We run survey and radio-relay flights from small rural strips. We want our own fixed-wing unmanned aircraft: a twin-boom type with a pusher propeller, taking off and landing on wheels.

1. Volume: 60 aircraft a year.
2. Wing span 3600 mm, which our ground stands and strip clearances are set for.
3. Take-off mass no more than 28 kg, all included.
4. Payload up to 8 kg for one hour. Our usual package is 2 kg, 400 x 170 x 180 mm, and must stay up for 2.5 hours at 120 km/h. Crews must be able to load it with the aircraft standing on its wheels.
5. Stalling speed at full mass no more than 65 km/h.
6. Paved or mown strips, with touchdowns at 1.2 m/s sink. The propeller must stand at least 150 mm clear of the ground.
7. Gusts and pull-ups to 4 g at full mass.
8. If the engine or the radio link fails, it must come down no faster than 6.5 m/s, wherever it is. Losing one electrical source must not cost control.
9. It travels in a van: no piece longer than 2 m when taken apart. Two people put it together with hand tools.
10. Dry weather, strong sun, dust, 0 to 40 °C. Both fuel and mains charging are available at our bases.
11. Works cost no more than 12,000 euros with engine and electronics, and no more than 25,000 euros of tooling for the whole aircraft.
12. We are a general light-engineering works. We, or suppliers nearby, can do casting, composite lay-up, machining, moulding and forming of plastics, woodwork, printing, sheet metal, welding and electronics assembly, and we buy standard parts from the trade.

**Design reasoning**

**What the numbers ask for**

At 28 kg the weight is 275 N. Stalling sets the wing. A chord of 405 mm over the fixed span, less the raked tips, gives about 1.39 m². With a trimmed lift coefficient of 1.25 that is √(2 × 275 / (1.225 × 1.39 × 1.25)) = 16 m/s, or 58 km/h. A 300 mm chord would be lighter but stalls at about 67 km/h. The section is flat underneath and about 15% thick, which leaves depth for a round spar.

At 120 km/h, with a lift-to-drag ratio of 8, drag is 34 N. That is 1.1 kW in the air and about 1.9 kW at the shaft. For 2.5 hours it makes 4.8 kWh. Batteries at 0.2 kWh/kg would weigh 24 kg, so the aircraft burns petrol. At 0.6 kg/kWh it needs about 2.9 kg; the tank holds 6.5 litres, or 4.7 kg.

**Fitting a propeller between the booms**

A bought 60 cc flat twin gives 5.9 N m at 8500 rpm, or 5.2 kW, and drives a 559 mm propeller directly. The surplus over cruise is for climb. The booms lie 350 mm either side of the middle and 108 mm above the crank. Blade tips pass them with √(350² + 108²) − 279.5 − 17.5 = 69 mm to spare.

On its wheels the aircraft leaves 175 mm under the propeller. If it rocks back, the solid tips of the lower fins touch first, with a little over 20 mm left under the blades.

**Where to cut the wing**

Two 1.8 m halves would fit the van, but their joint would carry the full root moment of 124 N m per g, just where the pod and recovery gear attach. I use a centre wing of 840 mm and two outer panels. At the joint the moment is 0.0763 N/mm × 1380² / 2 = 73 N m per g.

I count only on the 31.85 x 29 mm main joiner, not on the thin rear one. Its section modulus is 992 mm³, so 4 g gives 293 MPa. It reaches 280 mm into each panel. A metal tongue and one M5 screw hold each panel on.

**A skin on ribs, and a frame in a shell**

Laid-up wings and pods would save weight, but take many hand hours on each of 60 aircraft. The cost aim decides against them. The wing has laser-cut plywood ribs on bought carbon tubes, under 0.8 mm birch skins steamed over a form. Notched combs inside the leading edge space the ribs, so the jig stays simple.

The pod's loads go through tabbed plywood: 4 and 6 mm formers and floors, with a 9 mm firewall. Over it go two vacuum-formed halves in 1.6 mm ASA, which stands sun. Injection moulds for a 1.5 m pod would consume the tooling budget. Forming asks for draft, so the belly is a 3° V. A spruce strip laps the seam.

Fins, rudders and wing tips are hollow and lean or taper in several directions. At 60 sets they are sintered in nylon, with 1.2 mm walls and no tools.

**Booms and tail**

Each boom is 34.925 x 0.9 mm 6061-T6 tube. At 120 km/h and a lift coefficient of 0.8, the stabiliser's 0.143 m² gives 78 N. That puts 39 N on each boom, about 800 mm behind its socket: 31 N m over 798 mm³ is 39 MPa, and the tail moves about 7 mm. Carbon would be lighter; drawn aluminium serves the cost aim. Inserts keep the M5 screws from crushing the thin wall.

**Moving the surfaces**

The ailerons ask the most. Each is 592 x 87 mm. At 120 km/h and 20°, with a hinge coefficient of 0.3, one needs 680 Pa × 0.0515 m² × 0.087 m × 0.3 = 0.9 N m. A standard metal-geared servo gives 2 N m at stall and 0.65 N m for long. Full throw is therefore for short use. Horns and arms are both 26 mm, so torque passes 1:1. The same servo drives all eight functions, which keeps spares simple.

For steering, an 18 mm arm works a 30 mm tiller and gives 1.1 N m. A servo saver yields at 1.6 N m, which is 2.7 N m at the leg or 29 N at the tyre, trailing 92 mm. Pins stop the tiller at 30°.

**Standing on grass**

A main gear with pivots and coil springs has many parts. One bent 7075-T6 plate, 6.35 mm thick, is both leg and spring. With all weight on the mains, 137 N at 200 mm from the bolts gives 77 MPa across the drilled section, about a sixth of yield. Wheels are 140 mm, on ball bearings.

**Coming down without an engine**

A glide sinks slowly, but needs a free strip within reach, for it still arrives at about 16 m/s forward. A 6 m² canopy with a drag coefficient of 2.2 brings 28 kg down at √(2 × 275 / (1.225 × 2.2 × 6)) = 5.8 m/s. Opening at 30 m/s pulls with 2.2 kN, but with dead servos the aircraft cannot slow from cruise first. I therefore count on 2.2 × (33.3 / 30)² = 2.7 kN. This load enters a 7075 lug threaded on both wing spars, 14% back along the chord and so near the centre of gravity. The eye's net section of about 74 mm² sees 36 MPa. The arm to the rear spar bends to about 290 MPa, some six tenths of yield.

The canopy sits under a hinged lid held by a servo. Its trigger has its own cell.

Close to the ground the canopy has no height to open in. Below that height, to be set from drop tests, the autopilot keeps the lid shut. With a dead engine it glides over clear ground, sinking at 20 / 8 = 2.5 m/s; with half that lift-to-drag ratio it would still be only 5 m/s. If just the radio link is lost, it climbs first.

**Balance decides the loading**

The aircraft must balance at 10 to 20% of the chord. The usual package goes through the top hatch on to the payload floor. Eight kilograms there would be too far forward, so a heavy load is strapped to a tray that slides aft on two runners to the tank former. The three battery packs have a second seat behind the tank for trimming.

**Supply, leads and hoses**

Two 7.4 V packs feed the servos through separate fuses, switch poles and diodes. Eight stalled servos and the avionics draw 8 × 2.6 + 0.6 = 21.4 A. If one pack fails, the other must bear that alone. A 15 A fuse would blow, so each has 25 A, with a 25 A switch pole, a 30 A diode and silicone-insulated leads to suit. Seven servos have their own 5 A fuses; the latch servo is fed through the parachute trigger. The third pack feeds only the ignition. Tail leads run inside the booms, with screwed plugs at the outer panels and at both ends of each boom.

The rotationally moulded HDPE tank feeds the engine through a grommet in the firewall. Its filler closes itself, and its vent loops above the tank. Plywood around it needs a varnish against petrol.

**Order of building and service**

The frame is bonded first. Tank and packs are strapped in while it is open, then the shells close over it. Landing gear, engine and electronics follow, then parachute and hatch, centre wing, tail and outer panels. The five servos of the wing and tail come out on their covers. Replacing the tank is the awkward job, since the wing must come off.

**Check against the brief**

- Span: met, 3600 mm.
- Take-off mass: 28 kg is kept only by trading fuel for payload.
- 8 kg for one hour: missed. The dry budget is 17 kg, but my tally in these materials is about 19.4 kg. That leaves 0.6 kg of fuel, roughly half an hour without reserve. The load must also fit about 160 mm of height and 120 mm between the tray's straps.
- Usual package: goes in through an opening of about 478 x 190 mm with the aircraft on its wheels. It needs the packs on their aft seat, though, and that lies under the centre wing, which must come off to move them. The 2.5 hours are to be tested.
- Stall: 58 km/h by calculation, or 60 km/h in air at 40 °C, to be tested.
- Propeller clearance: met, 175 mm against 150 mm. At full mass the bow sags by about 9 mm, which takes some 13 mm of it.
- Sink at touchdown: estimated limit 1.4 m/s, to be tested.
- 4 g: to be proved by loading the wing joint.
- Descent: 5.8 m/s under the canopy (6.1 m/s at 40 °C) and 2.5 m/s in a low glide by calculation, to be tested. Below the height the canopy needs, "wherever it is" is missed with dead servos or over ground that is not clear. Crews must keep above that height wherever the ground is not clear, which take-off and landing do not always allow. So this stays open: a canopy that is thrown out faster has to be worked out, or you have to be asked whether such a limit will do. The gear bends in a landing under the canopy.
- One source lost: met for a pack, as the other one's 25 A fuse bears the 21.4 A of all servos stalled at once. Its 6 Ah last 2.3 hours at the mean 2.6 A, so a long flight must then be cut short. The power board itself is single: if it fails, only the canopy is left. A second path to the servos must be worked out before release.
- Transport: met. The longest piece, pod with propeller and centre wing, is about 1770 mm. The main joiner is glued into the centre wing and makes it 1400 mm wide.
- Hand tools: met; the field joints are screws and hand-turned plugs.
- Environment: ASA and paint suit the sun. The servos have only their own seals, so dust and heat are to be tested.
- Cost: not costed, neither the 12,000 euros for each aircraft nor the 25,000 euros of tooling; both sums are due before release. Formed shells, plywood, aluminium booms and printing without tools serve it.

Two weak spots remain. The balance range is narrow, so crews must follow a loading table. The tip-back angle is only some 7 to 12°, which is why the lower fins are skids.

To be done next; none of it is in the model below yet, and all six hold up its release:

1. Take 0.54 kg plus a reserve out of the dry aircraft, as an hour burns 1.9 × 0.6 = 1.14 kg: thinner shells and carbon booms first, at some cost.
2. Prove the canopy and its joints for opening at cruise, 2.7 kN, and find by drop tests the height it needs. Then work out one that is thrown out faster, or ask you whether a limit on height will do.
3. Move the main wheels aft for the usual 15° of tip-back; work out how far, and whether the elevator still lifts the nose.
4. Put a screwed door in the pod's side at the aft seat, to move packs with the wing on. The side frame's window behind it is 68 x 122 mm and a pack stands 132 mm tall, so work out a larger one that still carries wing and engine.
5. Work out a second path to the servos, past the power board.
6. Cost the aircraft and its tooling.

design.py (build123d, millimetres) builds the pieces and their assembly, and ends with product, the parts list, where each made piece names the folder of its shop programs. Its other words: bodies: what moves as one, the first standing still; joins: how the copies of a body hold; joints: a tree, each at 0 in the pose drawn; stops: copies that meet at the end of a range; loops: pins that close a linkage; cables: drawn only; order: each copy with the way it comes from, and how far; show: about six seconds of the product at work; carries: the load of its use; yearly: how many are made in a year; spec: the ratings, loads, sizes and flows of such a product; drives: what moves each axis; tools: tool points with their payload; balances: it walks, flies, swims or balances. Part 1 of 5:

FILE: design.py
"""Twin-boom pusher UAV, 3600 span. x along the span toward the left tip, y aft from the nose, z up; it stands a little nose-high on its wheels."""

import functools
import math
from bisect import bisect
from collections import defaultdict
from contextlib import contextmanager

from build123d import *


# ---- Stock and plays
SKIN = 0.8  # birch aircraft plywood
PLY_3, PLY_4, PLY_6, PLY_9 = 3, 4, 6, 9
LAMINATE = 3
SPRING_PLATE = 6.35
PRINT_WALL = 1.2
BOND = 0.1  # glue line
SHELL_BOND, KEEL_BOND = 0.2, 0.15  # glue lines between the frame and a formed shell, and between the two shells
TAB_PLAY = 0.25
SEAM = 0.4  # gap between parts that come apart
CLEAR = {3: 3.4, 4: 4.5, 5: 5.5, 6: 6.6, 8: 8.2}  # clearance holes
PITCH = {3: 0.5, 4: 0.7, 5: 0.8, 6: 1, 8: 1.25}

# ---- Pod
POD_LENGTH = 1520
POD_WALL = 1.6
KEEL_DRAFT = 3  # the belly is a shallow V, so that each half leaves its tool
SEAT_Z = 556  # top of the shells, underside of the wing
POD_ROWS = [  # y, half width, keel, crown, widest line, fullness above and below it (0.55 an ellipse, 1 nearly square)
    (0, 0, 374, 374, 374, 0.56, 0.56),
    (15, 45, 334, 440, 392, 0.56, 0.6),
    (40, 71, 315, 486, 409, 0.57, 0.66),
    (80, 95, 301, 527, 424, 0.58, 0.74),
    (140, 116, 293, 566, 438, 0.59, 0.84),
    (200, 129, 291, 592, 447, 0.6, 0.92),
    (280, 136, 292, 615, 455, 0.61, 0.98),
    (380, 138, 295.5, 630, 460, 0.62, 1),
    (520, 138, 300.5, 637, 462, 0.62, 1),
    (740, 138, 308, 635, 462, 0.62, 1),
    (960, 138, 315.5, 628, 462, 0.62, 1),
    (1035, 138, 318, 641, 462, 0.97, 1),
    (1110, 138, 320.5, 644, 462, 1.08, 1),
    (1170, 138, 322.5, 630, 462, 1.08, 1),
    (1225, 138, 324.5, 617, 462, 1.04, 1),
    (1530, 138, 335, 617, 462, 1, 1),
]
FAIRING_END = 1206

# ---- Frame of the pod
NOSE_FORMER_Y = 268
BAY_LENGTH = 560
BAY_START = NOSE_FORMER_Y + PLY_6
BAY_FORMER_Y = BAY_START + BAY_LENGTH
WING_FORMER_Y = 984
FIREWALL_Y = POD_LENGTH - PLY_9
HATCH_END = BAY_FORMER_Y + PLY_4 / 2
LID_END = WING_FORMER_Y + PLY_4 / 2
FRAME_TOP = SEAT_Z - PLY_6
FLOOR_Z = 338  # top of the payload floor and the nose shelf
FLOOR_HALF = 105
BEARER_Y = (459, 646)
FLOOR_TABS = [(-100, -76), (76, 100)]
RUNNER_X, RUNNER_TAB = (68, 91.8), (68, 82)  # the floor runs on through the rear bay as two runners
PAYLOAD_TRAY_HALF, PAYLOAD_TRAY_START, PAYLOAD_TRAY_TABS = 90, 768, [(-50, -20), (20, 50)]
PAYLOAD_SCREWS, PAYLOAD_STRAP_X, PAYLOAD_STRAP_Y = [(x, 782) for x in (-64, 64)], (60, 65), (885, 1060)
KEEL_STRIP, KEEL_LINE_Y = (20, 3.5), (600, 1400)  # laps the shells' seam, which is straight from the nose former aft
SHELF_TABS = [(-68, -40), (40, 68)]
UPRIGHT_TABS = [(-85, -55), (55, 85)]
BEARER_TABS = [(-60, -30), (30, 60)]
SHELF_START = 60
HARNESS_X, HARNESS_Z, HARNESS_PITCH = -118, 400, 7
SIDE_X = 99  # inner face of each side frame
SIDE_START = WING_FORMER_Y + PLY_4
SIDE_END_TABS = [(365, 395), (505, 535)]
SIDE_TOP_TABS = [(1060, 1100), (1290, 1330), (1460, 1490)]
SIDE_WINDOWS = [(1002, 1096, 362, 502), (1124, 1184, 378, 528), (1208, 1258, 384, 528), (1280, 1336, 384, 528), (1352, 1412, 378, 528), (1428, 1496, 406, 528)]
TANK_FLOOR_Z = 362
TANK_FLOOR_END, TANK_FLOOR_TABS = 1368, [(1122, 1152), (1248, 1292), (1346, 1368)]
PASSAGE = (92, 503)  # half width and top: the bay runs on under the parachute to the tank, where a heavy payload balances
TANK_FORMER_TOP, TANK_FORMER_TABS = 500, [(385, 415), (455, 485)]
TRAY_Z, TRAY_END, TRAY_TABS = 522, 1108, [(1005, 1035), (1065, 1095)]
THROTTLE_TRAY_Z, THROTTLE_TRAY_START, THROTTLE_TRAY_TABS = 390, 1414, [(1440, 1495)]
LEAD_SLOT = (108, 121, 1002, 1082)  # in each side of the wing seat
LEAD_WINDOW_Z = (486, 529)  # in each side of the wing former
CLEAT_X, CLEAT_START, CLEAT_HIGH, FAIRING_SCREW = 135.2, 1088, 17, (1101, 564.5)  # hold the fairing on
DECK_OPENING = (92, 998, 1500)  # half width, from, to
NUT_PAD = 26
HATCH_SCREW_Y = (298, 812)
HATCH_PIN_X, HATCH_PIN_D, HATCH_PIN_LENGTH = 60, 6, 16
HATCH_BOW_Y = (277, 827)
HATCH_KEY_HOLE, HATCH_WELL = 5, (14, 7.6, 4.6, 54)  # foot, room for the screw's head across and high, height
RIM_WIDTH = 16
CHUTE_X = (-92, 37)  # inside of the parachute box
CHUTE_FLOOR_Z = 514
CHUTE_SIDE_TAB, CHUTE_FLOOR_TAB = (520, 540), (-50, -5)
CHUTE_PACK = (124, 134)
LID_AXIS = (-126, 560)  # x and z of the lid's hinge, on the right side
LID_MID = (HATCH_END + LID_END) / 2
LID_KNUCKLE, LID_HINGE_HALF, LID_PIN_HALF, LID_OPEN = 3.4, 30, 50, 123
LID_SCREWS = [(CHUTE_X[0] - 10, y) for y in (-20, 20)]
LATCH_AT, GPS_AT, TRIGGER_AT = (62, 898), (72, 860), (68, 960)
LEDGE_T, LEDGE_Y, LEDGE_RAMP = 5, (-14, 18), (14, 3.5)  # under the latch arm, from its shaft; length and drop of the lead-in
RISER_D, RISER_NOTCH = 4, 26

# ---- Wing: u aft from the leading edge, w up from the flat underside
HALF_SPAN = 1800
WING_Y = 1115
CHORD = 405
CENTRE_HALF = 420  # joint between centre wing and outer panels
PANEL_END = 1597
TOP_SLOPE = 16
# A section starts at the lower trailing edge with a heading, and runs round the nose: (straight, radius, turn) ...
WING_SECTION = ((CHORD, 0), 180, ((360, 100, 15), (9, 13, 109), (5, 45, 39), (18.5, 220, 20), (19, 620, 13), (129.1, 0, 0)))
MAIN_SPAR, MAIN_TUBE, MAIN_JOINER = (112, 31), (35, 32, 1200), (31.85, 29, 1400)  # u, w; outside, bore, length
REAR_SPAR, REAR_TUBE, REAR_JOINER = (268, 14.5), (14, 12, 1200), (11.8, 9, 1000)
CABLE_WAY, PLUG_D = (143, 40), 16
COMB_DEPTH = 14  # of the strip inside the leading edge
EYE_AT, EYE_D, EYE_WALL, EYE_CHAMFER, EYE_HOLE = (57, 64), 8, 6, 1, 25  # the parachute's eye lies over the centre of gravity; its hole in the fairing
EDGE_STRIP = 25  # width of the trailing edge strips
SEAT_RIB_X, WING_BOLT_X, WING_BOLT_U = (96, 136), 116, (80, 320)
WING_KEY_HOLE, WING_PIN_U = 11, 100  # lets the wing's screws in; two dowels locate the wing on its seat
BOLT_PLATE_U, BOLT_PLATE_TABS = (60, 336), [(66, 90), (175, 225), (300, 330)]
CENTRE_RIB_X, PANEL_RIB_X = 232, (570, 713, 857)
TONGUE_U, TONGUE_W, TONGUE_SCREW_X = 202, 24, 394  # holds each outer panel on
TIP_X = PANEL_END + PLY_3
TIP_END_X = 1650  # the tip is raked: the trailing edge ends here
TIP_ROUND = (62, 42)  # width of the tip's rounding at the leading and trailing edge
TIP_SPLIT_U = 300  # the tip is printed in two

# ---- Control surfaces
AILERON_X, AILERON_HALF, AILERON_U = 1300, 296, 318
END_GAP = 1
SHROUD_GAP = 8.5  # a fixed skin ends this far ahead of where it would touch the round nose
WEB_AHEAD = 20  # from a hinge line to the front of the web that closes the bay
LUG_X, LUG_W = 180, 9
HINGE_WIRE, HINGE_POINT = 3, 1
HINGE_BORE = HINGE_WIRE + 0.2
LUG_SLOT_ANGLE = 47
SERVO_RIB_X = (-62, 16)  # ribs beside a servo, from its push rod
HORN_FOOT = (5, 33)
AILERON_THROW, ELEVATOR_THROW, RUDDER_THROW, STEER_THROW, THROTTLE_THROW, LATCH_THROW = 20, 25, 25, 30, 37.5, 90

# ---- Servos and push rods
SERVO_L, SERVO_W, SERVO_EARS, SERVO_EAR_T = 40.4, 20, 54.5, 2.5  # standard-size servo
SERVO_HOLES, SERVO_UP, SERVO_DOWN, SERVO_OFFSET = (49.5, 10), 10, 26.7, 10.1
SPLINE_D, SPLINE_TOP, COLLAR_TOP = 5.9, 15.4, 11.6  # 25-tooth servo spline
ARM, ARM_T, ARM_TOP = 26, 3, 16.6
SAVER_ARM, SAVER_D, SAVER_RISE, TILLER = 18, 18, 8, 30  # the steering's servo saver stands higher than a plain arm
BALL_W, ROD_END_REACH, ROD_ENGAGED = 6, 21, 8  # M3 rod end
ROD_PLANE = ARM_TOP + BALL_W / 2  # above the underside of the servo's ears
LINK = {"aileron": 110, "elevator": 80, "rudder": 62, "steering": 62, "throttle": 130}  # servo shaft to hinge
COVER_X, COVER_HALF, COVER_T = (-51, 5), 36, 1.5  # servo cover, from the rod's plane
COVER_SEAT = SERVO_W / 2 + 0.2
COVER_SCREWS = [(x, y) for x in (-45, -3) for y in (-32.5, 32.5)]
COVER_WINDOW = (-48, 1, -28.5, 28.5)
SERVO_PILOT, COVER_PILOT = 2.2, 1.7

# ---- Booms and tail
BOOM_X, BOOM_Z = 350, 598
BOOM_D, BOOM_WALL = 34.925, 0.9
BOOM_SPAN = (1280, 2235)
BOOM_BOLT_Y = (1300, 1425, 2172)
BOOM_BORE = BOOM_D + 0.3
INSERT_LENGTH = 14
SOCKET_HALF, SOCKET_END_U, SOCKET_SEAT_W, BOOM_WASHER = 20, 324, 11.5, (20, 1.5)
STAB_HALF, ELEVATOR_Y, ELEVATOR_CHORD = 328, 2335, 65
STAB_TILT = 3  # nose down, so that the elevator trails level in cruise and has travel left for the flare
STAB_NOSE = ((120, 14), (11, 152))
STAB_FLAT = 105.5
STAB_SPAR_U = -128
STAB_SCREW_U, STAB_SCREW_W, STAB_CABLE = (-73, -30), -5, (-51, 5)
ELEVATOR_HALF = STAB_HALF - PLY_9 - END_GAP
COLLAR_Y, COLLAR_D = 2150, 41
FIN_CANT, LOWER_FIN_CANT, HINGE_SWEEP = 16, 8, 25
FIN_HINGE_Y = 2352  # where the rudder's hinge line meets the boom's axis
FIN_ROWS = [(-24, 2204, 2402, 24), (0, 2178, 2400, 25), (102, 2287, 2443, 25), (210, 2408, 2488, 13)]  # above the boom, leading edge, trailing edge, thickness
LOWER_FIN_TIP, SKID = (-136, 2328, 2410, 10), 10  # its tip is solid, and takes a tail strike
FIN_CAP_Z, FIN_CAP_SPIGOT_Y = 170, 2398  # the tip is printed apart
RUDDER_START, RUDDER_ROD, RUDDER_LUGS, RUDDER_CHORD = 44, 68, (100, 180), (42, 31)  # along the hinge line; chord at foot and tip
RUDDER_GAP = 0.7

# ---- Landing gear
WHEEL_D, WHEEL_W, HUB_D = 140, 36, 104
AXLE_D, MAIN_AXLE_Z, NOSE_AXLE_Z = 8, 86, 44
BEARING_D, BEARING_W, RING_D = 16, 5, 10.6  # 688 ball bearing
SPACER, SHORT_SPACER = 10, 3
WHEEL_SEAT = SPACER / 2 + BEARING_W + SPACER  # from the wheel's middle to the leg or fork
MAIN_Y, HALF_TRACK = 1270, 275
BOW_TOP, BOW_SLOPE, BOW_RADII, BOW_FOOT = 323, 66, (45, 45), 18  # foot: straight length above the axle
BOW_WIDTHS = (64, 40)
BOW_BOLTS = [(x, y) for x in (-75, 75) for y in (-22, 22)]
GEAR_PLATE_Z, GEAR_PLATE_W, GEAR_TAB = TANK_FLOOR_Z - PLY_4 - PLY_9, 130, 30  # glued face to face under the tank floor
GEAR_TABS = [(-GEAR_PLATE_W / 2, GEAR_TAB - GEAR_PLATE_W / 2), (GEAR_PLATE_W / 2 - GEAR_TAB, GEAR_PLATE_W / 2)]
GEAR_SPACER, GEAR_SPACER_D, GEAR_WINDOW = GEAR_PLATE_Z - BOW_TOP, 18, (104, 80, 20)
NOSE_WHEEL_Y = 344
BLOCK = (50.8, 31.75, 48)  # steering block
BLOCK_BOLTS = [(x, z) for x in (-17, 17) for z in (9, 39)]
STEER_Y = NOSE_FORMER_Y - BLOCK[1] / 2
STEER_SERVO_AT = (-LINK["steering"], STEER_Y - TILLER + SAVER_ARM)
BUSH = (14, 16, 12, 22, 1)  # bore, outside, length, flange, its thickness
TILLER_T, TILLER_W = 4.76, 12
STOP_PIN, STOP_DEPTH, STOP_REACH = (5, 16), 10, 17  # two dowels in the block end the tiller's swing
STOP_PINS = [(side * ((TILLER_W + STOP_PIN[0]) / 2 * math.cos(swing) + STOP_REACH * math.sin(swing)), (TILLER_W + STOP_PIN[0]) / 2 * math.sin(swing) - STOP_REACH * math.cos(swing))
             for swing in [math.radians(STEER_THROW)] for side in (1, -1)]
TILLER_Z = FLOOR_Z + ARM_TOP + SAVER_RISE - TILLER_T
BLOCK_Z = TILLER_Z - 0.2 - BUSH[4] - BLOCK[2]
SHAFT_D, SHAFT_HEAD_D, SHAFT_FLAT, SHAFT_FOOT_Z, SHAFT_BOLT_Z = BUSH[0] - 0.04, 22, 4, 248, (258, 275)
LEG_TOP, LEG_W, LEG_RADIUS, LEG_UNDERSIDE, LEG_END = 285, 38, 69, 126, 372
FORK_T, FORK_W, FORK_RADIUS, FORK_BELOW = 3.04, 50, 4, 32
FORK_SCREWS = [(7.5, y) for y in (-13, 13)]

# ---- Engine and fuel
THRUST_Z = 490
STANDOFF, STANDOFF_D = 30, 15
ENGINE_Y = POD_LENGTH + STANDOFF
ENGINE_BOLTS = [(x, z) for x in (-33, 33) for z in (-33, 33)]
ENGINE_LUG, ENGINE_NOSE, ENGINE_LENGTH = 6, 120, 142
CYLINDER_Y, CARBURETTOR_Y = (48, 62), 50
THROTTLE_Z = THROTTLE_TRAY_Z + ROD_PLANE
THROTTLE_SERVO_Y = ENGINE_Y + CARBURETTOR_Y - LINK["throttle"]
PROP_D, PROP_PITCH, PROP_HUB, PROP_BOLT_CIRCLE, PROP_PILOT = 559, 254, 22, 29, 10  # 22 x 10 in, pusher
WASHER_T, WASHER_STEP = 5, 3
SPINNER_D, SPINNER_LENGTH, SPINNER_BORE, SPINNER_TIP, SPINNER_BAND, SPINNER_DEPTH = 48, 48, 44.4, 22, 14, 42
SCOOP_T, SCOOP_RADIUS, SCOOP_HIGH = 0.91, 1, 72  # each scoop takes air from beside the pod and turns it on to a cylinder
SCOOP_END, SCOOP_ANGLE, SCOOP_WALL, SCOOP_INNER = (106, 62), 38, 96, (56, 22)  # x, and y from the firewall: the wall's aft end, and the plates' inner edge
SCOOP_TAB_X, SCOOP_TAB, SCOOP_SCREWS = (82, 128), 16, [(x, z) for x in (89, 120) for z in (-45, 45)]
TANK, TANK_WALL, TANK_CORNER = (180, 236, 172), 2.5, 25  # 6.5 litres
TANK_FORMER_Y = TRAY_END
TANK_Y = TANK_FORMER_Y + PLY_4 + 2 + TANK[1] / 2  # ahead of the main axle, so that fuel adds weight to the nose wheel
NECK_D, NECK_LENGTH, NECK_Z, NECK_BORE = 44, 12, 108, 25
STRAP_W, STRAP_T, TANK_STRAP_Y = 25, 1.2, (1170, MAIN_Y)
FILLER_Y, VENT_AT, PORT_D = 1397, (-40, 1376), 8  # the filler is in the right wall, the vent in the belly
DRAIN_D, DRAINS = 6, [(18, 1125), (18, 1420)]  # in each half of the belly
FIREWALL_WAYS = {"fuel": (-20, 428), "ignition": (66, 414)}
GROMMET = (5.1, 10, 14, 1.5)  # bore, hole, flange, its thickness

# ---- Electrics
PACK, PACK_Y, PACK_SEAT = (132, 27, 54), (119, 146, 173), (-59, 1458)  # in the nose; or upright on the throttle tray, against a heavy payload
FUSE, FUSE_X = (22, 12, 22), -53
WALL_Z, SWITCH_Y = 462, (880, 940)  # switches, filler and static ports sit on the widest line
PITOT_AT, PITOT_D, PITOT_LENGTH = (-14, 378), 4, 80
PITOT_POST_Y, PITOT_POST_TAB = 66, (-20, -8)
STATIC_Y, STATIC_D = 560, 4  # a flush port in each side
BOARD, BOARD_AT, BOARD_POSTS, POST = (92, 60, 1.6), (-45, 1066), [(x, y) for x in (-41, 41) for y in (-25, 25)], 8
BOARD_PLUGS = {"steering": (-36, 8), "trigger": (-20, 8), "wing": (4, 9.5), "throttle": (26, 9.5), "signals": (0, 25)}
BOARD_INLETS, BOARD_FEEDS = [(-15, -23), (15, -23)], [(-36, -15), (36, -15)]  # from the two packs, and to the autopilot's two inlets
WING_LEADS_X = BOARD_AT[0] + BOARD_PLUGS["wing"][0]  # they leave the wing here
AUTOPILOT, AUTOPILOT_AT, DAMPER = (44, 82, 16), (56, 1052), (12, 6)
RECEIVER, RECEIVER_AT = (48, 24, 14), (-62, 1016)
MODEM, MODEM_AT = (50, 26, 12), (-4, 1016)
AIRSPEED, AIRSPEED_AT = (24, 18, 10), (40, 205)
IGNITION, IGNITION_Z = (66, 42, 26), 370  # on the engine's side of the firewall
CUTOFF, CUTOFF_AT = (10, 20, 6), (FIREWALL_WAYS["ignition"][0], 1470)
GPS, TRIGGER = (38, 12), (40, 34, 12)
STEERING_WAY, THROTTLE_WAY, GPS_WAY, TRIGGER_WAY_X = (-38, 208), (40, 1446), (102, 860), 111  # holes for their leads

BASE = (Align.CENTER, Align.CENTER, Align.MIN)
TOP = (Align.CENTER, Align.CENTER, Align.MAX)
UP, DOWN, AFT, FORE, LEFT, RIGHT = Vector(0, 0, 1), Vector(0, 0, -1), Vector(0, 1, 0), Vector(0, -1, 0), Vector(1, 0, 0), Vector(-1, 0, 0)


# ======== Drawing helpers
def sin(degrees):
    return math.sin(math.radians(degrees))


def cos(degrees):
    return math.cos(math.radians(degrees))


def tan(degrees):
    return math.tan(math.radians(degrees))


def span(x0, x1, y0, y1, radius=0, mode=Mode.ADD):
    """A rectangle between these limits, in the open sketch."""
    with Locations(((x0 + x1) / 2, (y0 + y1) / 2)):
        RectangleRounded(abs(x1 - x0), abs(y1 - y0), radius, mode=mode) if radius else Rectangle(abs(x1 - x0), abs(y1 - y0), mode=mode)


def window(x0, x1, y0, y1, radius=0):
    span(x0, x1, y0, y1, radius, Mode.SUBTRACT)


def mortise(x0, x1, y0, y1):
    """The slot for a tab of these limits."""
    window(min(x0, x1) - TAB_PLAY / 2, max(x0, x1) + TAB_PLAY / 2, min(y0, y1) - TAB_PLAY / 2, max(y0, y1) + TAB_PLAY / 2)


def holes(d, *centres):
    with Locations(*centres):
        Circle(d / 2, mode=Mode.SUBTRACT)


def block(x0, x1, y0, y1, z0, z1, mode=Mode.ADD):
    """A box between these limits, in the open part."""
    with Locations(((x0 + x1) / 2, (y0 + y1) / 2, (z0 + z1) / 2)):
        Box(abs(x1 - x0), abs(y1 - y0), abs(z1 - z0), mode=mode)


def bar(start, way, d, length, mode=Mode.ADD):
    """A cylinder from start along way, in the open part."""
    with Locations(Plane(origin=start, z_dir=way)):
        Cylinder(d / 2, length, align=BASE, mode=mode)


def bore(start, way, d, length):
    bar(start, way, d, length, Mode.SUBTRACT)


def mirrored(part):
    with BuildPart() as other:
        add(part)
        mirror(about=Plane.YZ, mode=Mode.REPLACE)
    return other.part


# ======== Sections of straights and arcs: wing, tail and gear legs
def trace(section, inset=0.0, steps=2):
    """The points of each straight and arc of a section, inset toward its inside."""
    (u, w), heading, runs = section
    inward = lambda h: Vector(sin(h), -cos(h))
    here, out = Vector(u, w), []
    for straight, radius, turn in runs:
        there = here + Vector(cos(heading), sin(heading)) * straight
        out.append([here + inward(heading) * inset, there + inward(heading) * inset])
        here = there
        if turn:
            centre = here + inward(heading) * radius
            out.append([centre - inward(heading - turn * k / steps) * (radius - inset) for k in range(steps + 1)])
            heading -= turn
            here = centre - inward(heading) * radius
    return out


def edges_of(section, inset=0.0):
    return [Edge.make_line(*p) if len(p) == 2 else Edge.make_three_point_arc(*p) for p in trace(section, inset) if (p[-1] - p[0]).length > 1e-6]


def section_face(section, inset=0.0):
    """All that the section encloses."""
    edges = edges_of(section, inset)
    return Face(Wire([Edge.make_line(edges[0] @ 0, edges[-1] @ 1), *[e.reversed() for e in edges[::-1]]]))


def sheet_face(section, thickness):
    """A sheet of that thickness which follows the section on its inside."""
    outer, inner = edges_of(section), edges_of(section, thickness)
    return Face(Wire([*outer, Edge.make_line(outer[-1] @ 1, inner[-1] @ 1), *inner, Edge.make_line(inner[0] @ 0, outer[0] @ 0)]))


def height(section, u, upper=True, inset=0.0):
    """w of the upper or lower side at u."""
    points = [p for run in trace(section, inset, 40) for p in run]
    found = [a.Y + (b.Y - a.Y) * (u - a.X) / (b.X - a.X) for a, b in zip(points, points[1:]) if abs(b.X - a.X) > 1e-9 and min(a.X, b.X) <= u <= max(a.X, b.X)]
    return max(found) if upper else min(found)


def edge_strip_corners(section):
    end = section[0][0]
    return [(u, height(section, u, upper, SKIN + BOND)) for u, upper in ((end - EDGE_STRIP, False), (end - 2, False), (end - 2, True), (end - EDGE_STRIP, True))]


# The aileron's and the elevator's sections lie about their hinge lines, and so does the stabiliser's.
AILERON_R = height(WING_SECTION, AILERON_U) * cos(TOP_SLOPE) / (1 + cos(TOP_SLOPE))
AILERON_SECTION = ((CHORD - AILERON_U, -AILERON_R), 180, ((CHORD - AILERON_U, AILERON_R, 180 + TOP_SLOPE), ((CHORD - AILERON_U) / cos(TOP_SLOPE) - AILERON_R * tan(TOP_SLOPE), 0, 0)))
STAB_R = STAB_NOSE[0][0] * (1 - cos(STAB_NOSE[0][1])) + 2 * SKIN * sin(STAB_NOSE[0][1]) + STAB_NOSE[1][0] * cos(STAB_NOSE[0][1])
STAB_SECTION = ((-SHROUD_GAP, -STAB_R), 180, ((STAB_FLAT, *STAB_NOSE[0]), (2 * SKIN, *STAB_NOSE[1]), (2 * SKIN, *STAB_NOSE[0]), (STAB_FLAT, 0, 0)))
EDGE_HALF = 1.3  # half the thickness of a trailing edge
ELEVATOR_FLAT = math.sqrt(ELEVATOR_CHORD**2 + EDGE_HALF**2 - STAB_R**2)
ELEVATOR_WEDGE = math.degrees(math.atan2(STAB_R, ELEVATOR_FLAT) - math.atan2(EDGE_HALF, ELEVATOR_CHORD))
ELEVATOR_SECTION = ((ELEVATOR_CHORD, -EDGE_HALF), 180 + ELEVATOR_WEDGE, ((ELEVATOR_FLAT, STAB_R, 180 + 2 * ELEVATOR_WEDGE), (ELEVATOR_FLAT, 0, 0)))
SHROUD_U = (AILERON_U - SHROUD_GAP, AILERON_U + AILERON_R * sin(TOP_SLOPE) - SHROUD_GAP * cos(TOP_SLOPE))  # lower and upper

# The wing has a lower and an upper skin. The fairing's cut-out follows the upper one, and runs straight down from the leading edge.
NOSE_RADIUS = WING_SECTION[2][1][1]
NOSE_CENTRE = trace(WING_SECTION, NOSE_RADIUS)[3][0]
NOSE_TURN = 90 - WING_SECTION[2][0][2]  # of the nose's arc, up to the leading edge, where the two skins meet
LOWER_SKIN = (*WING_SECTION[:2], (WING_SECTION[2][0], (*WING_SECTION[2][1][:2], NOSE_TURN)))
UPPER_SKIN = ((NOSE_CENTRE.X - NOSE_RADIUS, NOSE_CENTRE.Y), 90, ((0, NOSE_RADIUS, WING_SECTION[2][1][2] - NOSE_TURN), *WING_SECTION[2][2:]))
COMB_U = NOSE_CENTRE.X - NOSE_RADIUS + SKIN + BOND
SADDLE = ((NOSE_CENTRE.X - NOSE_RADIUS, -10), 90, ((NOSE_CENTRE.Y + 10, *UPPER_SKIN[2][0][1:]), *UPPER_SKIN[2][1:]))

# The main bow runs from the right axle over the top to the left one (x, z); the nose leg from its aft end forward and up (y, z).
BOW_X, BOW_END_Z = HALF_TRACK - WHEEL_SEAT, MAIN_AXLE_Z - BOW_WIDTHS[1] / 2
BOW_LEG = (BOW_TOP - MAIN_AXLE_Z - BOW_FOOT - BOW_RADII[0] * (1 - cos(BOW_SLOPE)) - BOW_RADII[1] * cos(BOW_SLOPE)) / sin(BOW_SLOPE)
BOW_FLAT = 2 * (BOW_X - BOW_RADII[0] * sin(BOW_SLOPE) - BOW_LEG * cos(BOW_SLOPE) - BOW_RADII[1] * (1 - sin(BOW_SLOPE)))
BOW_END = MAIN_AXLE_Z + BOW_FOOT - BOW_END_Z
BOW_SECTION = ((-BOW_X, BOW_END_Z), 90, ((BOW_END, BOW_RADII[1], 90 - BOW_SLOPE), (BOW_LEG, BOW_RADII[0], BOW_SLOPE), (BOW_FLAT, BOW_RADII[0], BOW_SLOPE), (BOW_LEG, BOW_RADII[1], 90 - BOW_SLOPE), (BOW_END, 0, 0)))
BOW_TAPER_Z = BOW_TOP - BOW_RADII[0]  # the legs narrow from here down
LEG_OUTER = LEG_RADIUS + SPRING_PLATE
LEG_SECTION = ((LEG_END, LEG_UNDERSIDE), 180, ((LEG_END - STEER_Y + SHAFT_FLAT - LEG_RADIUS, LEG_OUTER, 90), (LEG_TOP - LEG_UNDERSIDE - LEG_OUTER, 0, 0)))
FORK_OUTER = FORK_RADIUS + FORK_T
FORK_SECTION = ((BOND, LEG_UNDERSIDE), 0, ((WHEEL_SEAT - FORK_RADIUS - BOND, FORK_OUTER, 90), (LEG_UNDERSIDE - FORK_OUTER - NOSE_AXLE_Z + FORK_BELOW, 0, 0)))


# ======== The pod's lines
def pod_row(y):
    """The row at y, on curves that pass through the given rows, never overshoot them, and close round at the nose."""
    knots = [math.sqrt(row[0]) for row in POD_ROWS]
    s = math.sqrt(min(max(y, 0), POD_ROWS[-1][0]))
    k = min(bisect(knots, s), len(knots) - 1) - 1
    rate = lambda j, i: (POD_ROWS[j + 1][i] - POD_ROWS[j][i]) / (knots[j + 1] - knots[j])

    def slope(j, i):
        p, q = rate(max(j - 1, 0), i), rate(min(j, len(knots) - 2), i)
        return 2 * p * q / (p + q) if p * q > 0 else 0

    h = knots[k + 1] - knots[k]
    t = (s - knots[k]) / h
    return [(1 + 2 * t) * (1 - t) ** 2 * POD_ROWS[k][i] + t * (1 - t) ** 2 * h * slope(k, i) + t * t * (3 - 2 * t) * POD_ROWS[k + 1][i] + t * t * (t - 1) * h * slope(k + 1, i) for i in range(1, 7)]


@functools.cache
def pod_poles(y, inset=0.0, seam_x=0.0, length=0.0):
    """Bezier poles (x, z) of the lower and upper quarter, inset from the outside all the way from y to y + length."""
    ball = [(pod_row(end - inset * sin(a)), inset * cos(a)) for end in {y, y + length} for a in range(-10, 90, 5)]
    half, keel, crown = min(r[0] - d for r, d in ball), max(r[1] + d for r, d in ball), min(r[2] - d for r, d in ball)
    low, high, mid, above, below = pod_row(y)[1:]
    mid = keel + (crown - keel) * (mid - low) / (high - low)
    above, below = (full + 2 * inset * (full - 0.55) / (half + rise) for full, rise in ((above, crown - mid), (below, mid - keel)))  # keeps the wall even in the corners
    lean = below * half * tan(KEEL_DRAFT)
    return ([(seam_x, keel), (below * half, keel + lean), (half, mid - below * (mid - keel - lean)), (half, mid)],
            [(half, mid), (half, mid + above * (crown - mid)), (above * half, crown), (seam_x, crown)])


def on_quarter(poles, axis, value):
    """The point of a quarter whose x (axis 0) or z (axis 1) has that value."""
    at = lambda t: [sum(math.comb(3, k) * t**k * (1 - t) ** (3 - k) * p[i] for k, p in enumerate(poles)) for i in (0, 1)]
    low, high = 0, 1
    for _ in range(30):
        t = (low + high) / 2
        low, high = (t, high) if at(t)[axis] < value else (low, t)
    return at(low)


def pod_width(y, z, inset=POD_WALL + SHELL_BOND):
    lower, upper = pod_poles(y, inset)
    return on_quarter(lower if z < upper[0][1] else upper, 1, z)[0]


def pod_belly(y, x, inset=POD_WALL + SHELL_BOND):
    return on_quarter(pod_poles(y, inset)[0], 0, x)[1]


def pod_stations(inset, count=70, blunt=160):
    """Places of the loft's sections, at even steps along the skin."""
    skin = math.sqrt((POD_LENGTH + 8) * (POD_LENGTH + 8 + 2 * blunt))
    return [inset + 0.15 + math.hypot(blunt, skin * k / count) - blunt for k in range(count + 1)]


@functools.cache
def pod_side(inset=0.0):
    """The left half of the pod as a solid; it runs on past the middle plane with draft, as its forming tool does."""
    wires = []
    for y in pod_stations(inset):
        lower, upper = ([(x, y, z) for x, z in quarter] for quarter in pod_poles(y, inset, -0.3 - inset / 3))
        skirt = Wire.make_polygon([upper[-1], (-7 - inset, y, upper[-1][2] + 0.3), (-7 - inset, y, lower[0][2] - 0.3), lower[0]], close=False)
        wires.append(Wire([Edge.make_bezier(*lower), Edge.make_bezier(*upper), *skirt.edges()]))
    return Solid.make_loft(wires)


@functools.cache
def pod_back(inset=0.0):
    """All above the widest line, from ahead of the hatch to behind the fairing."""
    wires = []
    for y in range(90, 1260, 20):
        left = [(x, y - inset, z) for x, z in pod_poles(y - inset, inset)[1]]
        right = [(-x, y, z) for x, y, z in left[::-1]]
        wires.append(Wire([Edge.make_bezier(*left), Edge.make_bezier(*right), Edge.make_line(right[-1], left[0])]))
    return Solid.make_loft(wires)


def former_face(y, thickness, inset=POD_WALL + SHELL_BOND):
    """The inside of the pod across y, drawn as x and z."""
    lower, upper = pod_poles(y, inset, 0, thickness)
    flip = lambda poles: [(-x, z) for x, z in poles[::-1]]
    return Face(Wire([Edge.make_bezier(*poles) for poles in (lower, upper, flip(upper), flip(lower))]))


def belly_plane(x, y):
    """Touches the outside of the belly there; its z points out."""
    at = lambda dx, dy: Vector(x + dx, y + dy, pod_belly(y + dy, abs(x + dx), 0))
    return Plane(origin=at(0, 0), z_dir=(at(0, 2) - at(0, -2)).cross(at(2, 0) - at(-2, 0)))


def keel_z(y):
    """Underside of the keel strip."""
    (y0, z0), (y1, z1) = ((end, pod_belly(end, 0, POD_WALL + BOND)) for end in KEEL_LINE_Y)
    return z0 + (z1 - z0) * (y - y0) / (y1 - y0)


def plan_face(y0, y1, z, less=0.0):
    """The inside of the pod at height z between y0 and y1, drawn as x and y."""
    count = max(round((y1 - y0) / 12), 6)
    left = [(pod_width(y, z) - less, y) for y in (y0 + (y1 - y0) * k / count for k in range(count + 1))]
    right = [(-x, y) for x, y in left[::-1]]
    return Face(Wire([Edge.make_spline(left), Edge.make_line(left[-1], right[0]), Edge.make_spline(right), Edge.make_line(right[-1], left[0])]))


WALL_X = -max(row[1] for row in POD_ROWS)  # outside of the right wall
BELLY_HOLE, GEAR_HOLE, SWITCH_HOLE = 25, GEAR_SPACER_D + 2, 12.2
TEE_NUT = {4: (8, 15, 1.1, 5.5), 5: (8, 17, 1.2, 6.5), 6: (9, 19, 1.3, 8)}  # height, flange, its thickness, hole


# ======== Pod: shells and covers
def shell_blank():
    with BuildPart() as shell:
        add(pod_side())
        block(KEEL_BOND / 2, 200, -5, POD_LENGTH, 0, SEAT_Z - BOND, Mode.INTERSECT)
        add(pod_side(POD_WALL), mode=Mode.SUBTRACT)
    return shell.part


def shell_holes(side):
    """Start, direction, diameter and depth of the holes drilled in the shell of that side."""
    both = [((0, STEER_Y, LEG_TOP), UP, BELLY_HOLE, 15)] + [((x, MAIN_Y + y, BOW_TOP), UP, GEAR_HOLE, 20) for x, y in BOW_BOLTS if x * side > 0]
    both += [((side * x, y, pod_belly(y, x, 0) - 1), UP, DRAIN_D, 6) for x, y in DRAINS] + [((side * (1 - WALL_X), STATIC_Y, WALL_Z), RIGHT * side, STATIC_D + BOND, 6)]
    vent = belly_plane(*VENT_AT).offset(1)
    right = [((WALL_X - 1, y, WALL_Z), LEFT, d, 6) for ys, d in ((SWITCH_Y, SWITCH_HOLE), ([FILLER_Y], PORT_D + 0.2)) for y in ys]
    right += [(vent.origin, -vent.z_dir, PORT_D + 0.2, 6), ((PITOT_AT[0], -1, PITOT_AT[1]), AFT, PITOT_D + BOND, 10)]
    return both if side > 0 else both + right


def make_left_shell():
    with BuildPart() as shell:
        add(shell_blank())
        for hole in shell_holes(1):
            bore(*hole)
    return shell.part


def make_right_shell():
    with BuildPart() as shell:
        add(mirrored(shell_blank()))
        for hole in shell_holes(-1):
            bore(*hole)
    return shell.part


def make_hatch():
    """The top of the payload bay."""
    with BuildPart() as hatch:
        add(pod_back())
        block(-200, 200, 0, HATCH_END - SEAM / 2, SEAT_Z + SEAM, 700, Mode.INTERSECT)
        add(pod_back(POD_WALL), mode=Mode.SUBTRACT)
        for y in HATCH_SCREW_Y:
            bore((0, y, SEAT_Z), UP, HATCH_KEY_HOLE, 100)  # for the key; the screws are captive inside
    return hatch.part


def make_hatch_well():
    """Stands over a hatch screw and leads the key to it. The screw, as it is undone, lifts the hatch 11 clear for the fingers."""
    foot, head_d, head_high, high = HATCH_WELL
    with BuildPart() as well:
        with BuildSketch(Plane.XZ):
            Polygon((head_d / 2, 0), (foot / 2, 0), (foot / 2, head_high + 2), (HATCH_KEY_HOLE / 2 + PRINT_WALL, head_high + 6), (HATCH_KEY_HOLE / 2 + PRINT_WALL, high - 6), (foot / 2, high),
                    (foot / 2 - 1.6, high), (HATCH_KEY_HOLE / 2, high - 6), (HATCH_KEY_HOLE / 2, head_high), (head_d / 2, head_high), align=None)
        revolve(axis=Axis.Z)
    return well.part


def make_parachute_lid():
    """Its seams are."""
    x, z = LID_AXIS
    ledge = SEAT_Z + ARM_TOP - ARM_T - 0.3
    front, back = (LATCH_AT[1] + y for y in LEDGE_Y)
    with BuildPart() as room:
        add(pod_back(POD_WALL))
        with BuildSketch(Plane.YZ.offset(LATCH_AT[0] + ARM - 8)):  # the latch arm climbs this ledge's ramp, and draws the lid down
            Polygon((front, ledge - LEDGE_T), (back, ledge - LEDGE_T), (back, ledge - LEDGE_RAMP[1]), (back - LEDGE_RAMP[0], ledge), (front, ledge), align=None)
        extrude(amount=100, dir=LEFT, mode=Mode.SUBTRACT)
        with BuildSketch(Plane.XZ.offset(-front)):
            Polygon((LATCH_AT[0] + ARM - 8, ledge), (130, ledge), (LATCH_AT[0] + ARM, ledge + 45), align=None)  # its gusset
        extrude(amount=3, dir=AFT, mode=Mode.SUBTRACT)
    with BuildPart() as lid:
        add(pod_back())
        block(-200, 200, HATCH_END + SEAM / 2, LID_END - SEAM / 2, SEAT_Z, 700, Mode.INTERSECT)
        add(room.part, mode=Mode.SUBTRACT)
        with BuildSketch(Plane.XY.offset(SEAT_Z)):
            with Locations((0, LID_END)):
                SlotOverall(2 * RISER_NOTCH, RISER_D + 2, 90)  # lets the riser out
        extrude(amount=100, mode=Mode.SUBTRACT)
        with BuildSketch(Plane.XZ.offset(-LID_MID)):
            with Locations((x, z)):
                Circle(LID_KNUCKLE)
            span(x, x + 10, z - 1.5, z + 2.5)
            span(x - 9, x, z, z + 2.5)  # meets the shell when the lid is open
            holes(HINGE_BORE + 0.1, (x, z))
        extrude(amount=LID_PIN_HALF, both=True)
        block(x - 12, x + 16, LID_MID - LID_HINGE_HALF - 0.3, LID_MID + LID_HINGE_HALF + 0.3, SEAT_Z - 1, z + LID_KNUCKLE + 1, Mode.SUBTRACT)
    return lid.part


def make_lid_hinge():
    x, z = LID_AXIS
    with BuildPart() as hinge:
        with BuildSketch(Plane.XZ):
            with Locations((x, z)):
                Circle(LID_KNUCKLE)
            span(x, CHUTE_X[0] - 4, SEAT_Z + SEAM, z)
            span(x + 12, CHUTE_X[0] - 4, SEAT_Z, z)  # foot on the rim
            holes(HINGE_WIRE + 0.1, (x, z))
        extrude(amount=LID_HINGE_HALF, both=True)
        for x, y in LID_SCREWS:
            bore((x, y, SEAT_Z), UP, 3.1, 10)
    return hinge.part


def make_wing_fairing():
    """The pod's round back fills out to square shoulders here, and runs into the top of the wing; it covers the electronics."""
    with BuildPart() as fairing:
        add(pod_back())
        block(-200, 200, LID_END + SEAM / 2, FAIRING_END, SEAT_Z + SEAM, 700, Mode.INTERSECT)
        add(pod_back(POD_WALL), mode=Mode.SUBTRACT)
        with BuildSketch(Plane.YZ):
            with Locations((WING_Y, SEAT_Z)):
                add(section_face(SADDLE, -SEAM / 2))
        extrude(amount=200, both=True, mode=Mode.SUBTRACT)
        for side in (1, -1):
            bore((side * (CLEAT_X - 2), *FAIRING_SCREW), LEFT * side, CLEAR[4], 10)
        bore((0, WING_Y + EYE_AT[0], SEAT_Z), UP, EYE_HOLE, 100)
    return fairing.part


# ======== Pod: plywood frame. Formers are drawn as x and z, side pieces as y and z, floors as x and y.
def former_blank(y, thickness, harness=True):
    with BuildSketch() as blank:
        add(former_face(y, thickness))
        window(-200, 200, FRAME_TOP, 700)
        if harness:
            window(HARNESS_X - 5, HARNESS_X + 5, HARNESS_Z - 22, HARNESS_Z + 22, 4)
    return blank.sketch


def servo_opening(at, angle):
    """Window and pilot holes for a standard servo whose shaft stands at that place, its lead toward angle."""
    with Locations(Location(at, angle) * Pos(SERVO_OFFSET - SERVO_L / 2, 0)):
        Rectangle(SERVO_L + 0.3, SERVO_W + 0.5, mode=Mode.SUBTRACT)
        with GridLocations(*SERVO_HOLES, 2, 2):
            Circle(SERVO_PILOT / 2, mode=Mode.SUBTRACT)


def chute_mortises():
    mortise(CHUTE_X[0] - PLY_3, CHUTE_X[0], *CHUTE_SIDE_TAB)
    mortise(CHUTE_X[1], CHUTE_X[1] + PLY_3, *CHUTE_SIDE_TAB)
    mortise(*CHUTE_FLOOR_TAB, CHUTE_FLOOR_Z - PLY_3, CHUTE_FLOOR_Z)


def side_mortises(wide=PLY_4):
    for side in (1, -1):
        for z0, z1 in SIDE_END_TABS:
            mortise(side * SIDE_X, side * (SIDE_X + wide), z0, z1)


def passage():
    """The opening to the rear bay; the floor's runners lie on its sill."""
    with BuildSketch() as opening:
        span(-PASSAGE[0], PASSAGE[0], FLOOR_Z - PLY_4, PASSAGE[1])
        fillet(opening.vertices().group_by(Axis.Y)[-1], 15)
    return opening.sketch


def keel_notch(y):
    """For the keel strip, in a former whose front face lies at y."""
    mortise(-KEEL_STRIP[0] / 2, KEEL_STRIP[0] / 2, 0, keel_z(y) + KEEL_STRIP[1] + BOND)


KEEL_CORNERS = [(0, 0), (KEEL_STRIP[0] / 2, KEEL_STRIP[0] / 2 * tan(KEEL_DRAFT)), (KEEL_STRIP[0] / 2, KEEL_STRIP[1]), (-KEEL_STRIP[0] / 2, KEEL_STRIP[1]), (-KEEL_STRIP[0] / 2, KEEL_STRIP[0] / 2 * tan(KEEL_DRAFT))]
KEEL_LENGTH = FIREWALL_Y - BAY_START


def make_keel_strip():
    with BuildPart() as strip:
        with BuildSketch(Plane.YZ):
            Polygon(*KEEL_CORNERS, align=None)
        extrude(amount=KEEL_LENGTH / 2, both=True)
    return strip.part


def make_nose_former():
    with BuildPart() as former:
        with BuildSketch():
            add(former_blank(NOSE_FORMER_Y, PLY_6))
            for tab in UPRIGHT_TABS:
                span(*tab, FRAME_TOP, SEAT_Z)
            window(-98, 98, 385, 528, 35)
            for tab in SHELF_TABS:
                mortise(*tab, FLOOR_Z - PLY_6, FLOOR_Z)
            for tab in FLOOR_TABS:
                mortise(*tab, FLOOR_Z - PLY_4, FLOOR_Z)
            holes(CLEAR[5], *[(x, BLOCK_Z + z) for x, z in BLOCK_BOLTS])
        extrude(amount=PLY_6)
    return former.part


def make_bay_former():
    with BuildPart() as former:
        with BuildSketch():
            add(former_blank(BAY_FORMER_Y, PLY_4))
            for tab in UPRIGHT_TABS:
                span(*tab, FRAME_TOP, SEAT_Z)
            keel_notch(BAY_FORMER_Y)
            chute_mortises()
            add(passage(), mode=Mode.SUBTRACT)
        extrude(amount=PLY_4)
    return former.part


def make_wing_former():
    with BuildPart() as former:
        with BuildSketch():
            add(former_blank(WING_FORMER_Y, PLY_4))
            side_mortises()
            chute_mortises()
            add(passage(), mode=Mode.SUBTRACT)
            keel_notch(WING_FORMER_Y)
            for side in (1, -1):
                window(side * LEAD_SLOT[0], side * LEAD_SLOT[1], *LEAD_WINDOW_Z, 4)  # leads of the switches, the trigger and the satellite receiver
        extrude(amount=PLY_4)
    return former.part


def make_firewall():
    with BuildPart() as firewall:
        with BuildSketch():
            add(former_blank(FIREWALL_Y, PLY_9, harness=False))
            side_mortises(wide=6.5)  # no narrower in this thickness; filled with the fillet's epoxy
            holes(TEE_NUT[5][3], *[(x, THRUST_Z + z) for x, z in ENGINE_BOLTS])
            holes(GROMMET[1], *FIREWALL_WAYS.values())
            window(ARM - 12, ARM + 8, THROTTLE_Z - 5, THROTTLE_Z + 5, 2)  # throttle rod
            for side in (1, -1):
                window(side * IGNITION[0] / 2, side * (IGNITION[0] / 2 + 6.5), IGNITION_Z - STRAP_W / 2 - 1, IGNITION_Z + STRAP_W / 2 + 1)
                holes(SERVO_PILOT, *[(side * x, THRUST_Z + z) for x, z in SCOOP_SCREWS])
        extrude(amount=PLY_9)
    return firewall.part


def floor_bearer(y):
    with BuildPart() as bearer:
        with BuildSketch():
            add(former_face(y, PLY_4))
            window(-200, 200, FLOOR_Z - PLY_4, 700)
            for tab in BEARER_TABS:
                span(*tab, FLOOR_Z - PLY_4, FLOOR_Z)
            keel_notch(y)
        extrude(amount=PLY_4)
    return bearer.part


def make_front_bearer():
    return floor_bearer(BEARER_Y[0])


def make_rear_bearer():
    return floor_bearer(BEARER_Y[1])


def make_payload_floor():
    with BuildPart() as floor:
        with BuildSketch():
            span(-FLOOR_HALF, FLOOR_HALF, BAY_START, BAY_FORMER_Y)
            for tab in FLOOR_TABS:
                span(*tab, NOSE_FORMER_Y, BAY_START)
            for side in (1, -1):
                span(side * RUNNER_X[0], side * RUNNER_X[1], BAY_FORMER_Y, TANK_FORMER_Y)
                span(side * RUNNER_TAB[0], side * RUNNER_TAB[1], TANK_FORMER_Y, TANK_FORMER_Y + PLY_4)
            holes(TEE_NUT[4][3], *PAYLOAD_SCREWS)
            window(-26, 26, BAY_START - 5, BAY_START + 12, 3)  # heads of the steering block's screws
            for y in BEARER_Y:
                for tab in BEARER_TABS:
                    mortise(*tab, y, y + PLY_4)
            with Locations(*[(0, BAY_START + BAY_LENGTH * k / 6) for k in (1, 3, 5)]):
                with GridLocations(32, 74, 6, 2):
                    RectangleRounded(16, 58, 5, mode=Mode.SUBTRACT)  # for payload straps
        extrude(amount=PLY_4)
    return floor.part


def make_payload_tray():
    """A heavy payload is strapped to it on the bench. It is lowered through the hatch and slid aft, until its tabs enter the tank former."""
    with BuildPart() as tray:
        with BuildSketch():
            span(-PAYLOAD_TRAY_HALF, PAYLOAD_TRAY_HALF, PAYLOAD_TRAY_START, TANK_FORMER_Y, 10)
            for x0, x1 in PAYLOAD_TRAY_TABS:
                span(x0, x1, TANK_FORMER_Y - 10, TANK_FORMER_Y + PLY_4 + 1.5, 1.5)
            holes(CLEAR[4], *PAYLOAD_SCREWS)
            for y in PAYLOAD_STRAP_Y:
                for side in (1, -1):
                    window(side * PAYLOAD_STRAP_X[0], side * PAYLOAD_STRAP_X[1], y - STRAP_W / 2 - 1, y + STRAP_W / 2 + 1)
            with Locations((0, (PAYLOAD_TRAY_START + TANK_FORMER_Y) / 2)):
                with GridLocations(1, 80, 1, 4):
                    RectangleRounded(90, 60, 12, mode=Mode.SUBTRACT)  # the first is its handle
        extrude(amount=PLY_4)
    return tray.part


def make_nose_shelf():
    with BuildPart() as shelf:
        with BuildSketch():
            add(plan_face(SHELF_START, NOSE_FORMER_Y, FLOOR_Z - PLY_6, -BOND))
            for tab in SHELF_TABS:
                span(*tab, NOSE_FORMER_Y, BAY_START)
            window(-BLOCK[0] / 2 - 1, BLOCK[0] / 2 + 1, NOSE_FORMER_Y - BLOCK[1] - 1, BAY_START)
            servo_opening(STEER_SERVO_AT, 0)
            for way, y in ((-1, PACK_Y[0]), (1, PACK_Y[-1])):
                window(-STRAP_W / 2 - 1, STRAP_W / 2 + 1, y + way * PACK[1] / 2, y + way * (PACK[1] / 2 + 6))
            holes(12, STEERING_WAY)
            mortise(*PITOT_POST_TAB, PITOT_POST_Y, PITOT_POST_Y + PLY_6 + TAB_PLAY)
        extrude(amount=PLY_6)
    return shelf.part


def make_pitot_post():
    x, z = PITOT_AT
    with BuildPart() as post:
        with BuildSketch():
            span(x - 10, x + 10, FLOOR_Z, z)
            span(*PITOT_POST_TAB, FLOOR_Z - PLY_6, FLOOR_Z)
            with Locations(PITOT_AT):
                Circle(10)
            holes(PITOT_D + BOND, PITOT_AT)
        extrude(amount=PLY_6)
    return post.part

def make_hatch_rim():
    with BuildPart() as rim:
        with BuildSketch():
            add(plan_face(NOSE_FORMER_Y - 4, LID_END, SEAT_Z, -BOND))
            add(plan_face(HATCH_SCREW_Y[0] + 18, HATCH_SCREW_Y[1] - 18, SEAT_Z, RIM_WIDTH), mode=Mode.SUBTRACT)
            window(*CHUTE_X, BAY_FORMER_Y + 2 * PLY_4, WING_FORMER_Y - PLY_4, 5)
            for tab in UPRIGHT_TABS:
                mortise(*tab, NOSE_FORMER_Y, BAY_START)
                mortise(*tab, BAY_FORMER_Y, BAY_FORMER_Y + PLY_4)
            servo_opening(LATCH_AT, -90)
            holes(TEE_NUT[4][3], *[(0, y) for y in HATCH_SCREW_Y])
            holes(HATCH_PIN_D + 0.3, *[(x, HATCH_SCREW_Y[0]) for x in (-HATCH_PIN_X, HATCH_PIN_X)])
            holes(SERVO_PILOT, *[(x, LID_MID + y) for x, y in LID_SCREWS])
            window(TRIGGER_WAY_X - 3.5, TRIGGER_WAY_X + 3.5, TRIGGER_AT[1] - 13, TRIGGER_AT[1] + 13, 3)
            holes(8, GPS_WAY)
        extrude(amount=PLY_6)
    return rim.part


def make_hatch_frame():
    with BuildPart() as frame:
        with BuildSketch():
            add(plan_face(HATCH_BOW_Y[0] - 5, HATCH_BOW_Y[1] + PLY_3 + 5, SEAT_Z + PLY_3))
            add(plan_face(HATCH_SCREW_Y[0] + 14, HATCH_SCREW_Y[1] - 14, SEAT_Z + PLY_3, RIM_WIDTH - 2), mode=Mode.SUBTRACT)
            for y in HATCH_BOW_Y:
                for tab in BEARER_TABS:
                    mortise(*tab, y, y + PLY_3)
            holes(CLEAR[4], *[(0, y) for y in HATCH_SCREW_Y])
            holes(HATCH_PIN_D + 0.1, *[(x, HATCH_SCREW_Y[0]) for x in (-HATCH_PIN_X, HATCH_PIN_X)])
        extrude(amount=PLY_3)
    return frame.part


def hatch_bow(y):
    with BuildPart() as bow:
        with BuildSketch():
            add(former_face(y, PLY_3))
            with BuildSketch(mode=Mode.SUBTRACT):
                add(former_face(y, PLY_3, 14))
                window(-200, 200, 0, SEAT_Z + 14)
            window(-200, 200, 0, SEAT_Z + PLY_3)
            for tab in BEARER_TABS:
                span(*tab, SEAT_Z + TAB_PLAY, SEAT_Z + PLY_3)
        extrude(amount=PLY_3)
    return bow.part


def make_front_hatch_bow():
    return hatch_bow(HATCH_BOW_Y[0])


def make_rear_hatch_bow():
    return hatch_bow(HATCH_BOW_Y[1])


def nut_pad(thread):
    with BuildPart() as pad:
        with BuildSketch():
            RectangleRounded(NUT_PAD, NUT_PAD, 3)
            holes(TEE_NUT[thread][3] + TAB_PLAY, (0, 0))
        extrude(amount=PLY_3)
    return pad.part


def make_hatch_nut_pad():
    return nut_pad(4)


def make_wing_nut_pad():
    return nut_pad(6)


def make_fairing_cleat():
    """Takes a screw of the fairing, and fills the wedge under the leading edge."""
    with BuildPart() as cleat:
        with BuildSketch():
            span(CLEAT_START, WING_Y + 14, SEAT_Z, SEAT_Z + CLEAT_HIGH)
            with Locations((WING_Y, SEAT_Z)):
                add(section_face(WING_SECTION, -SEAM), mode=Mode.SUBTRACT)
            holes(TEE_NUT[4][3], FAIRING_SCREW)
        extrude(amount=PLY_9)
    return cleat.part


def make_parachute_box_side():
    with BuildPart() as side:
        with BuildSketch():
            span(BAY_FORMER_Y + PLY_4, WING_FORMER_Y, CHUTE_FLOOR_Z - PLY_3, FRAME_TOP)
            span(BAY_FORMER_Y, SIDE_START, *CHUTE_SIDE_TAB)
        extrude(amount=PLY_3)
    return side.part


def make_parachute_box_floor():
    with BuildPart() as floor:
        with BuildSketch():
            span(*CHUTE_X, BAY_FORMER_Y + PLY_4, WING_FORMER_Y)
            span(*CHUTE_FLOOR_TAB, BAY_FORMER_Y, SIDE_START)
            with Locations((sum(CHUTE_X) / 2, LID_MID)):
                with GridLocations(56, 62, 2, 2):
                    Circle(20, mode=Mode.SUBTRACT)
        extrude(amount=PLY_3)
    return floor.part
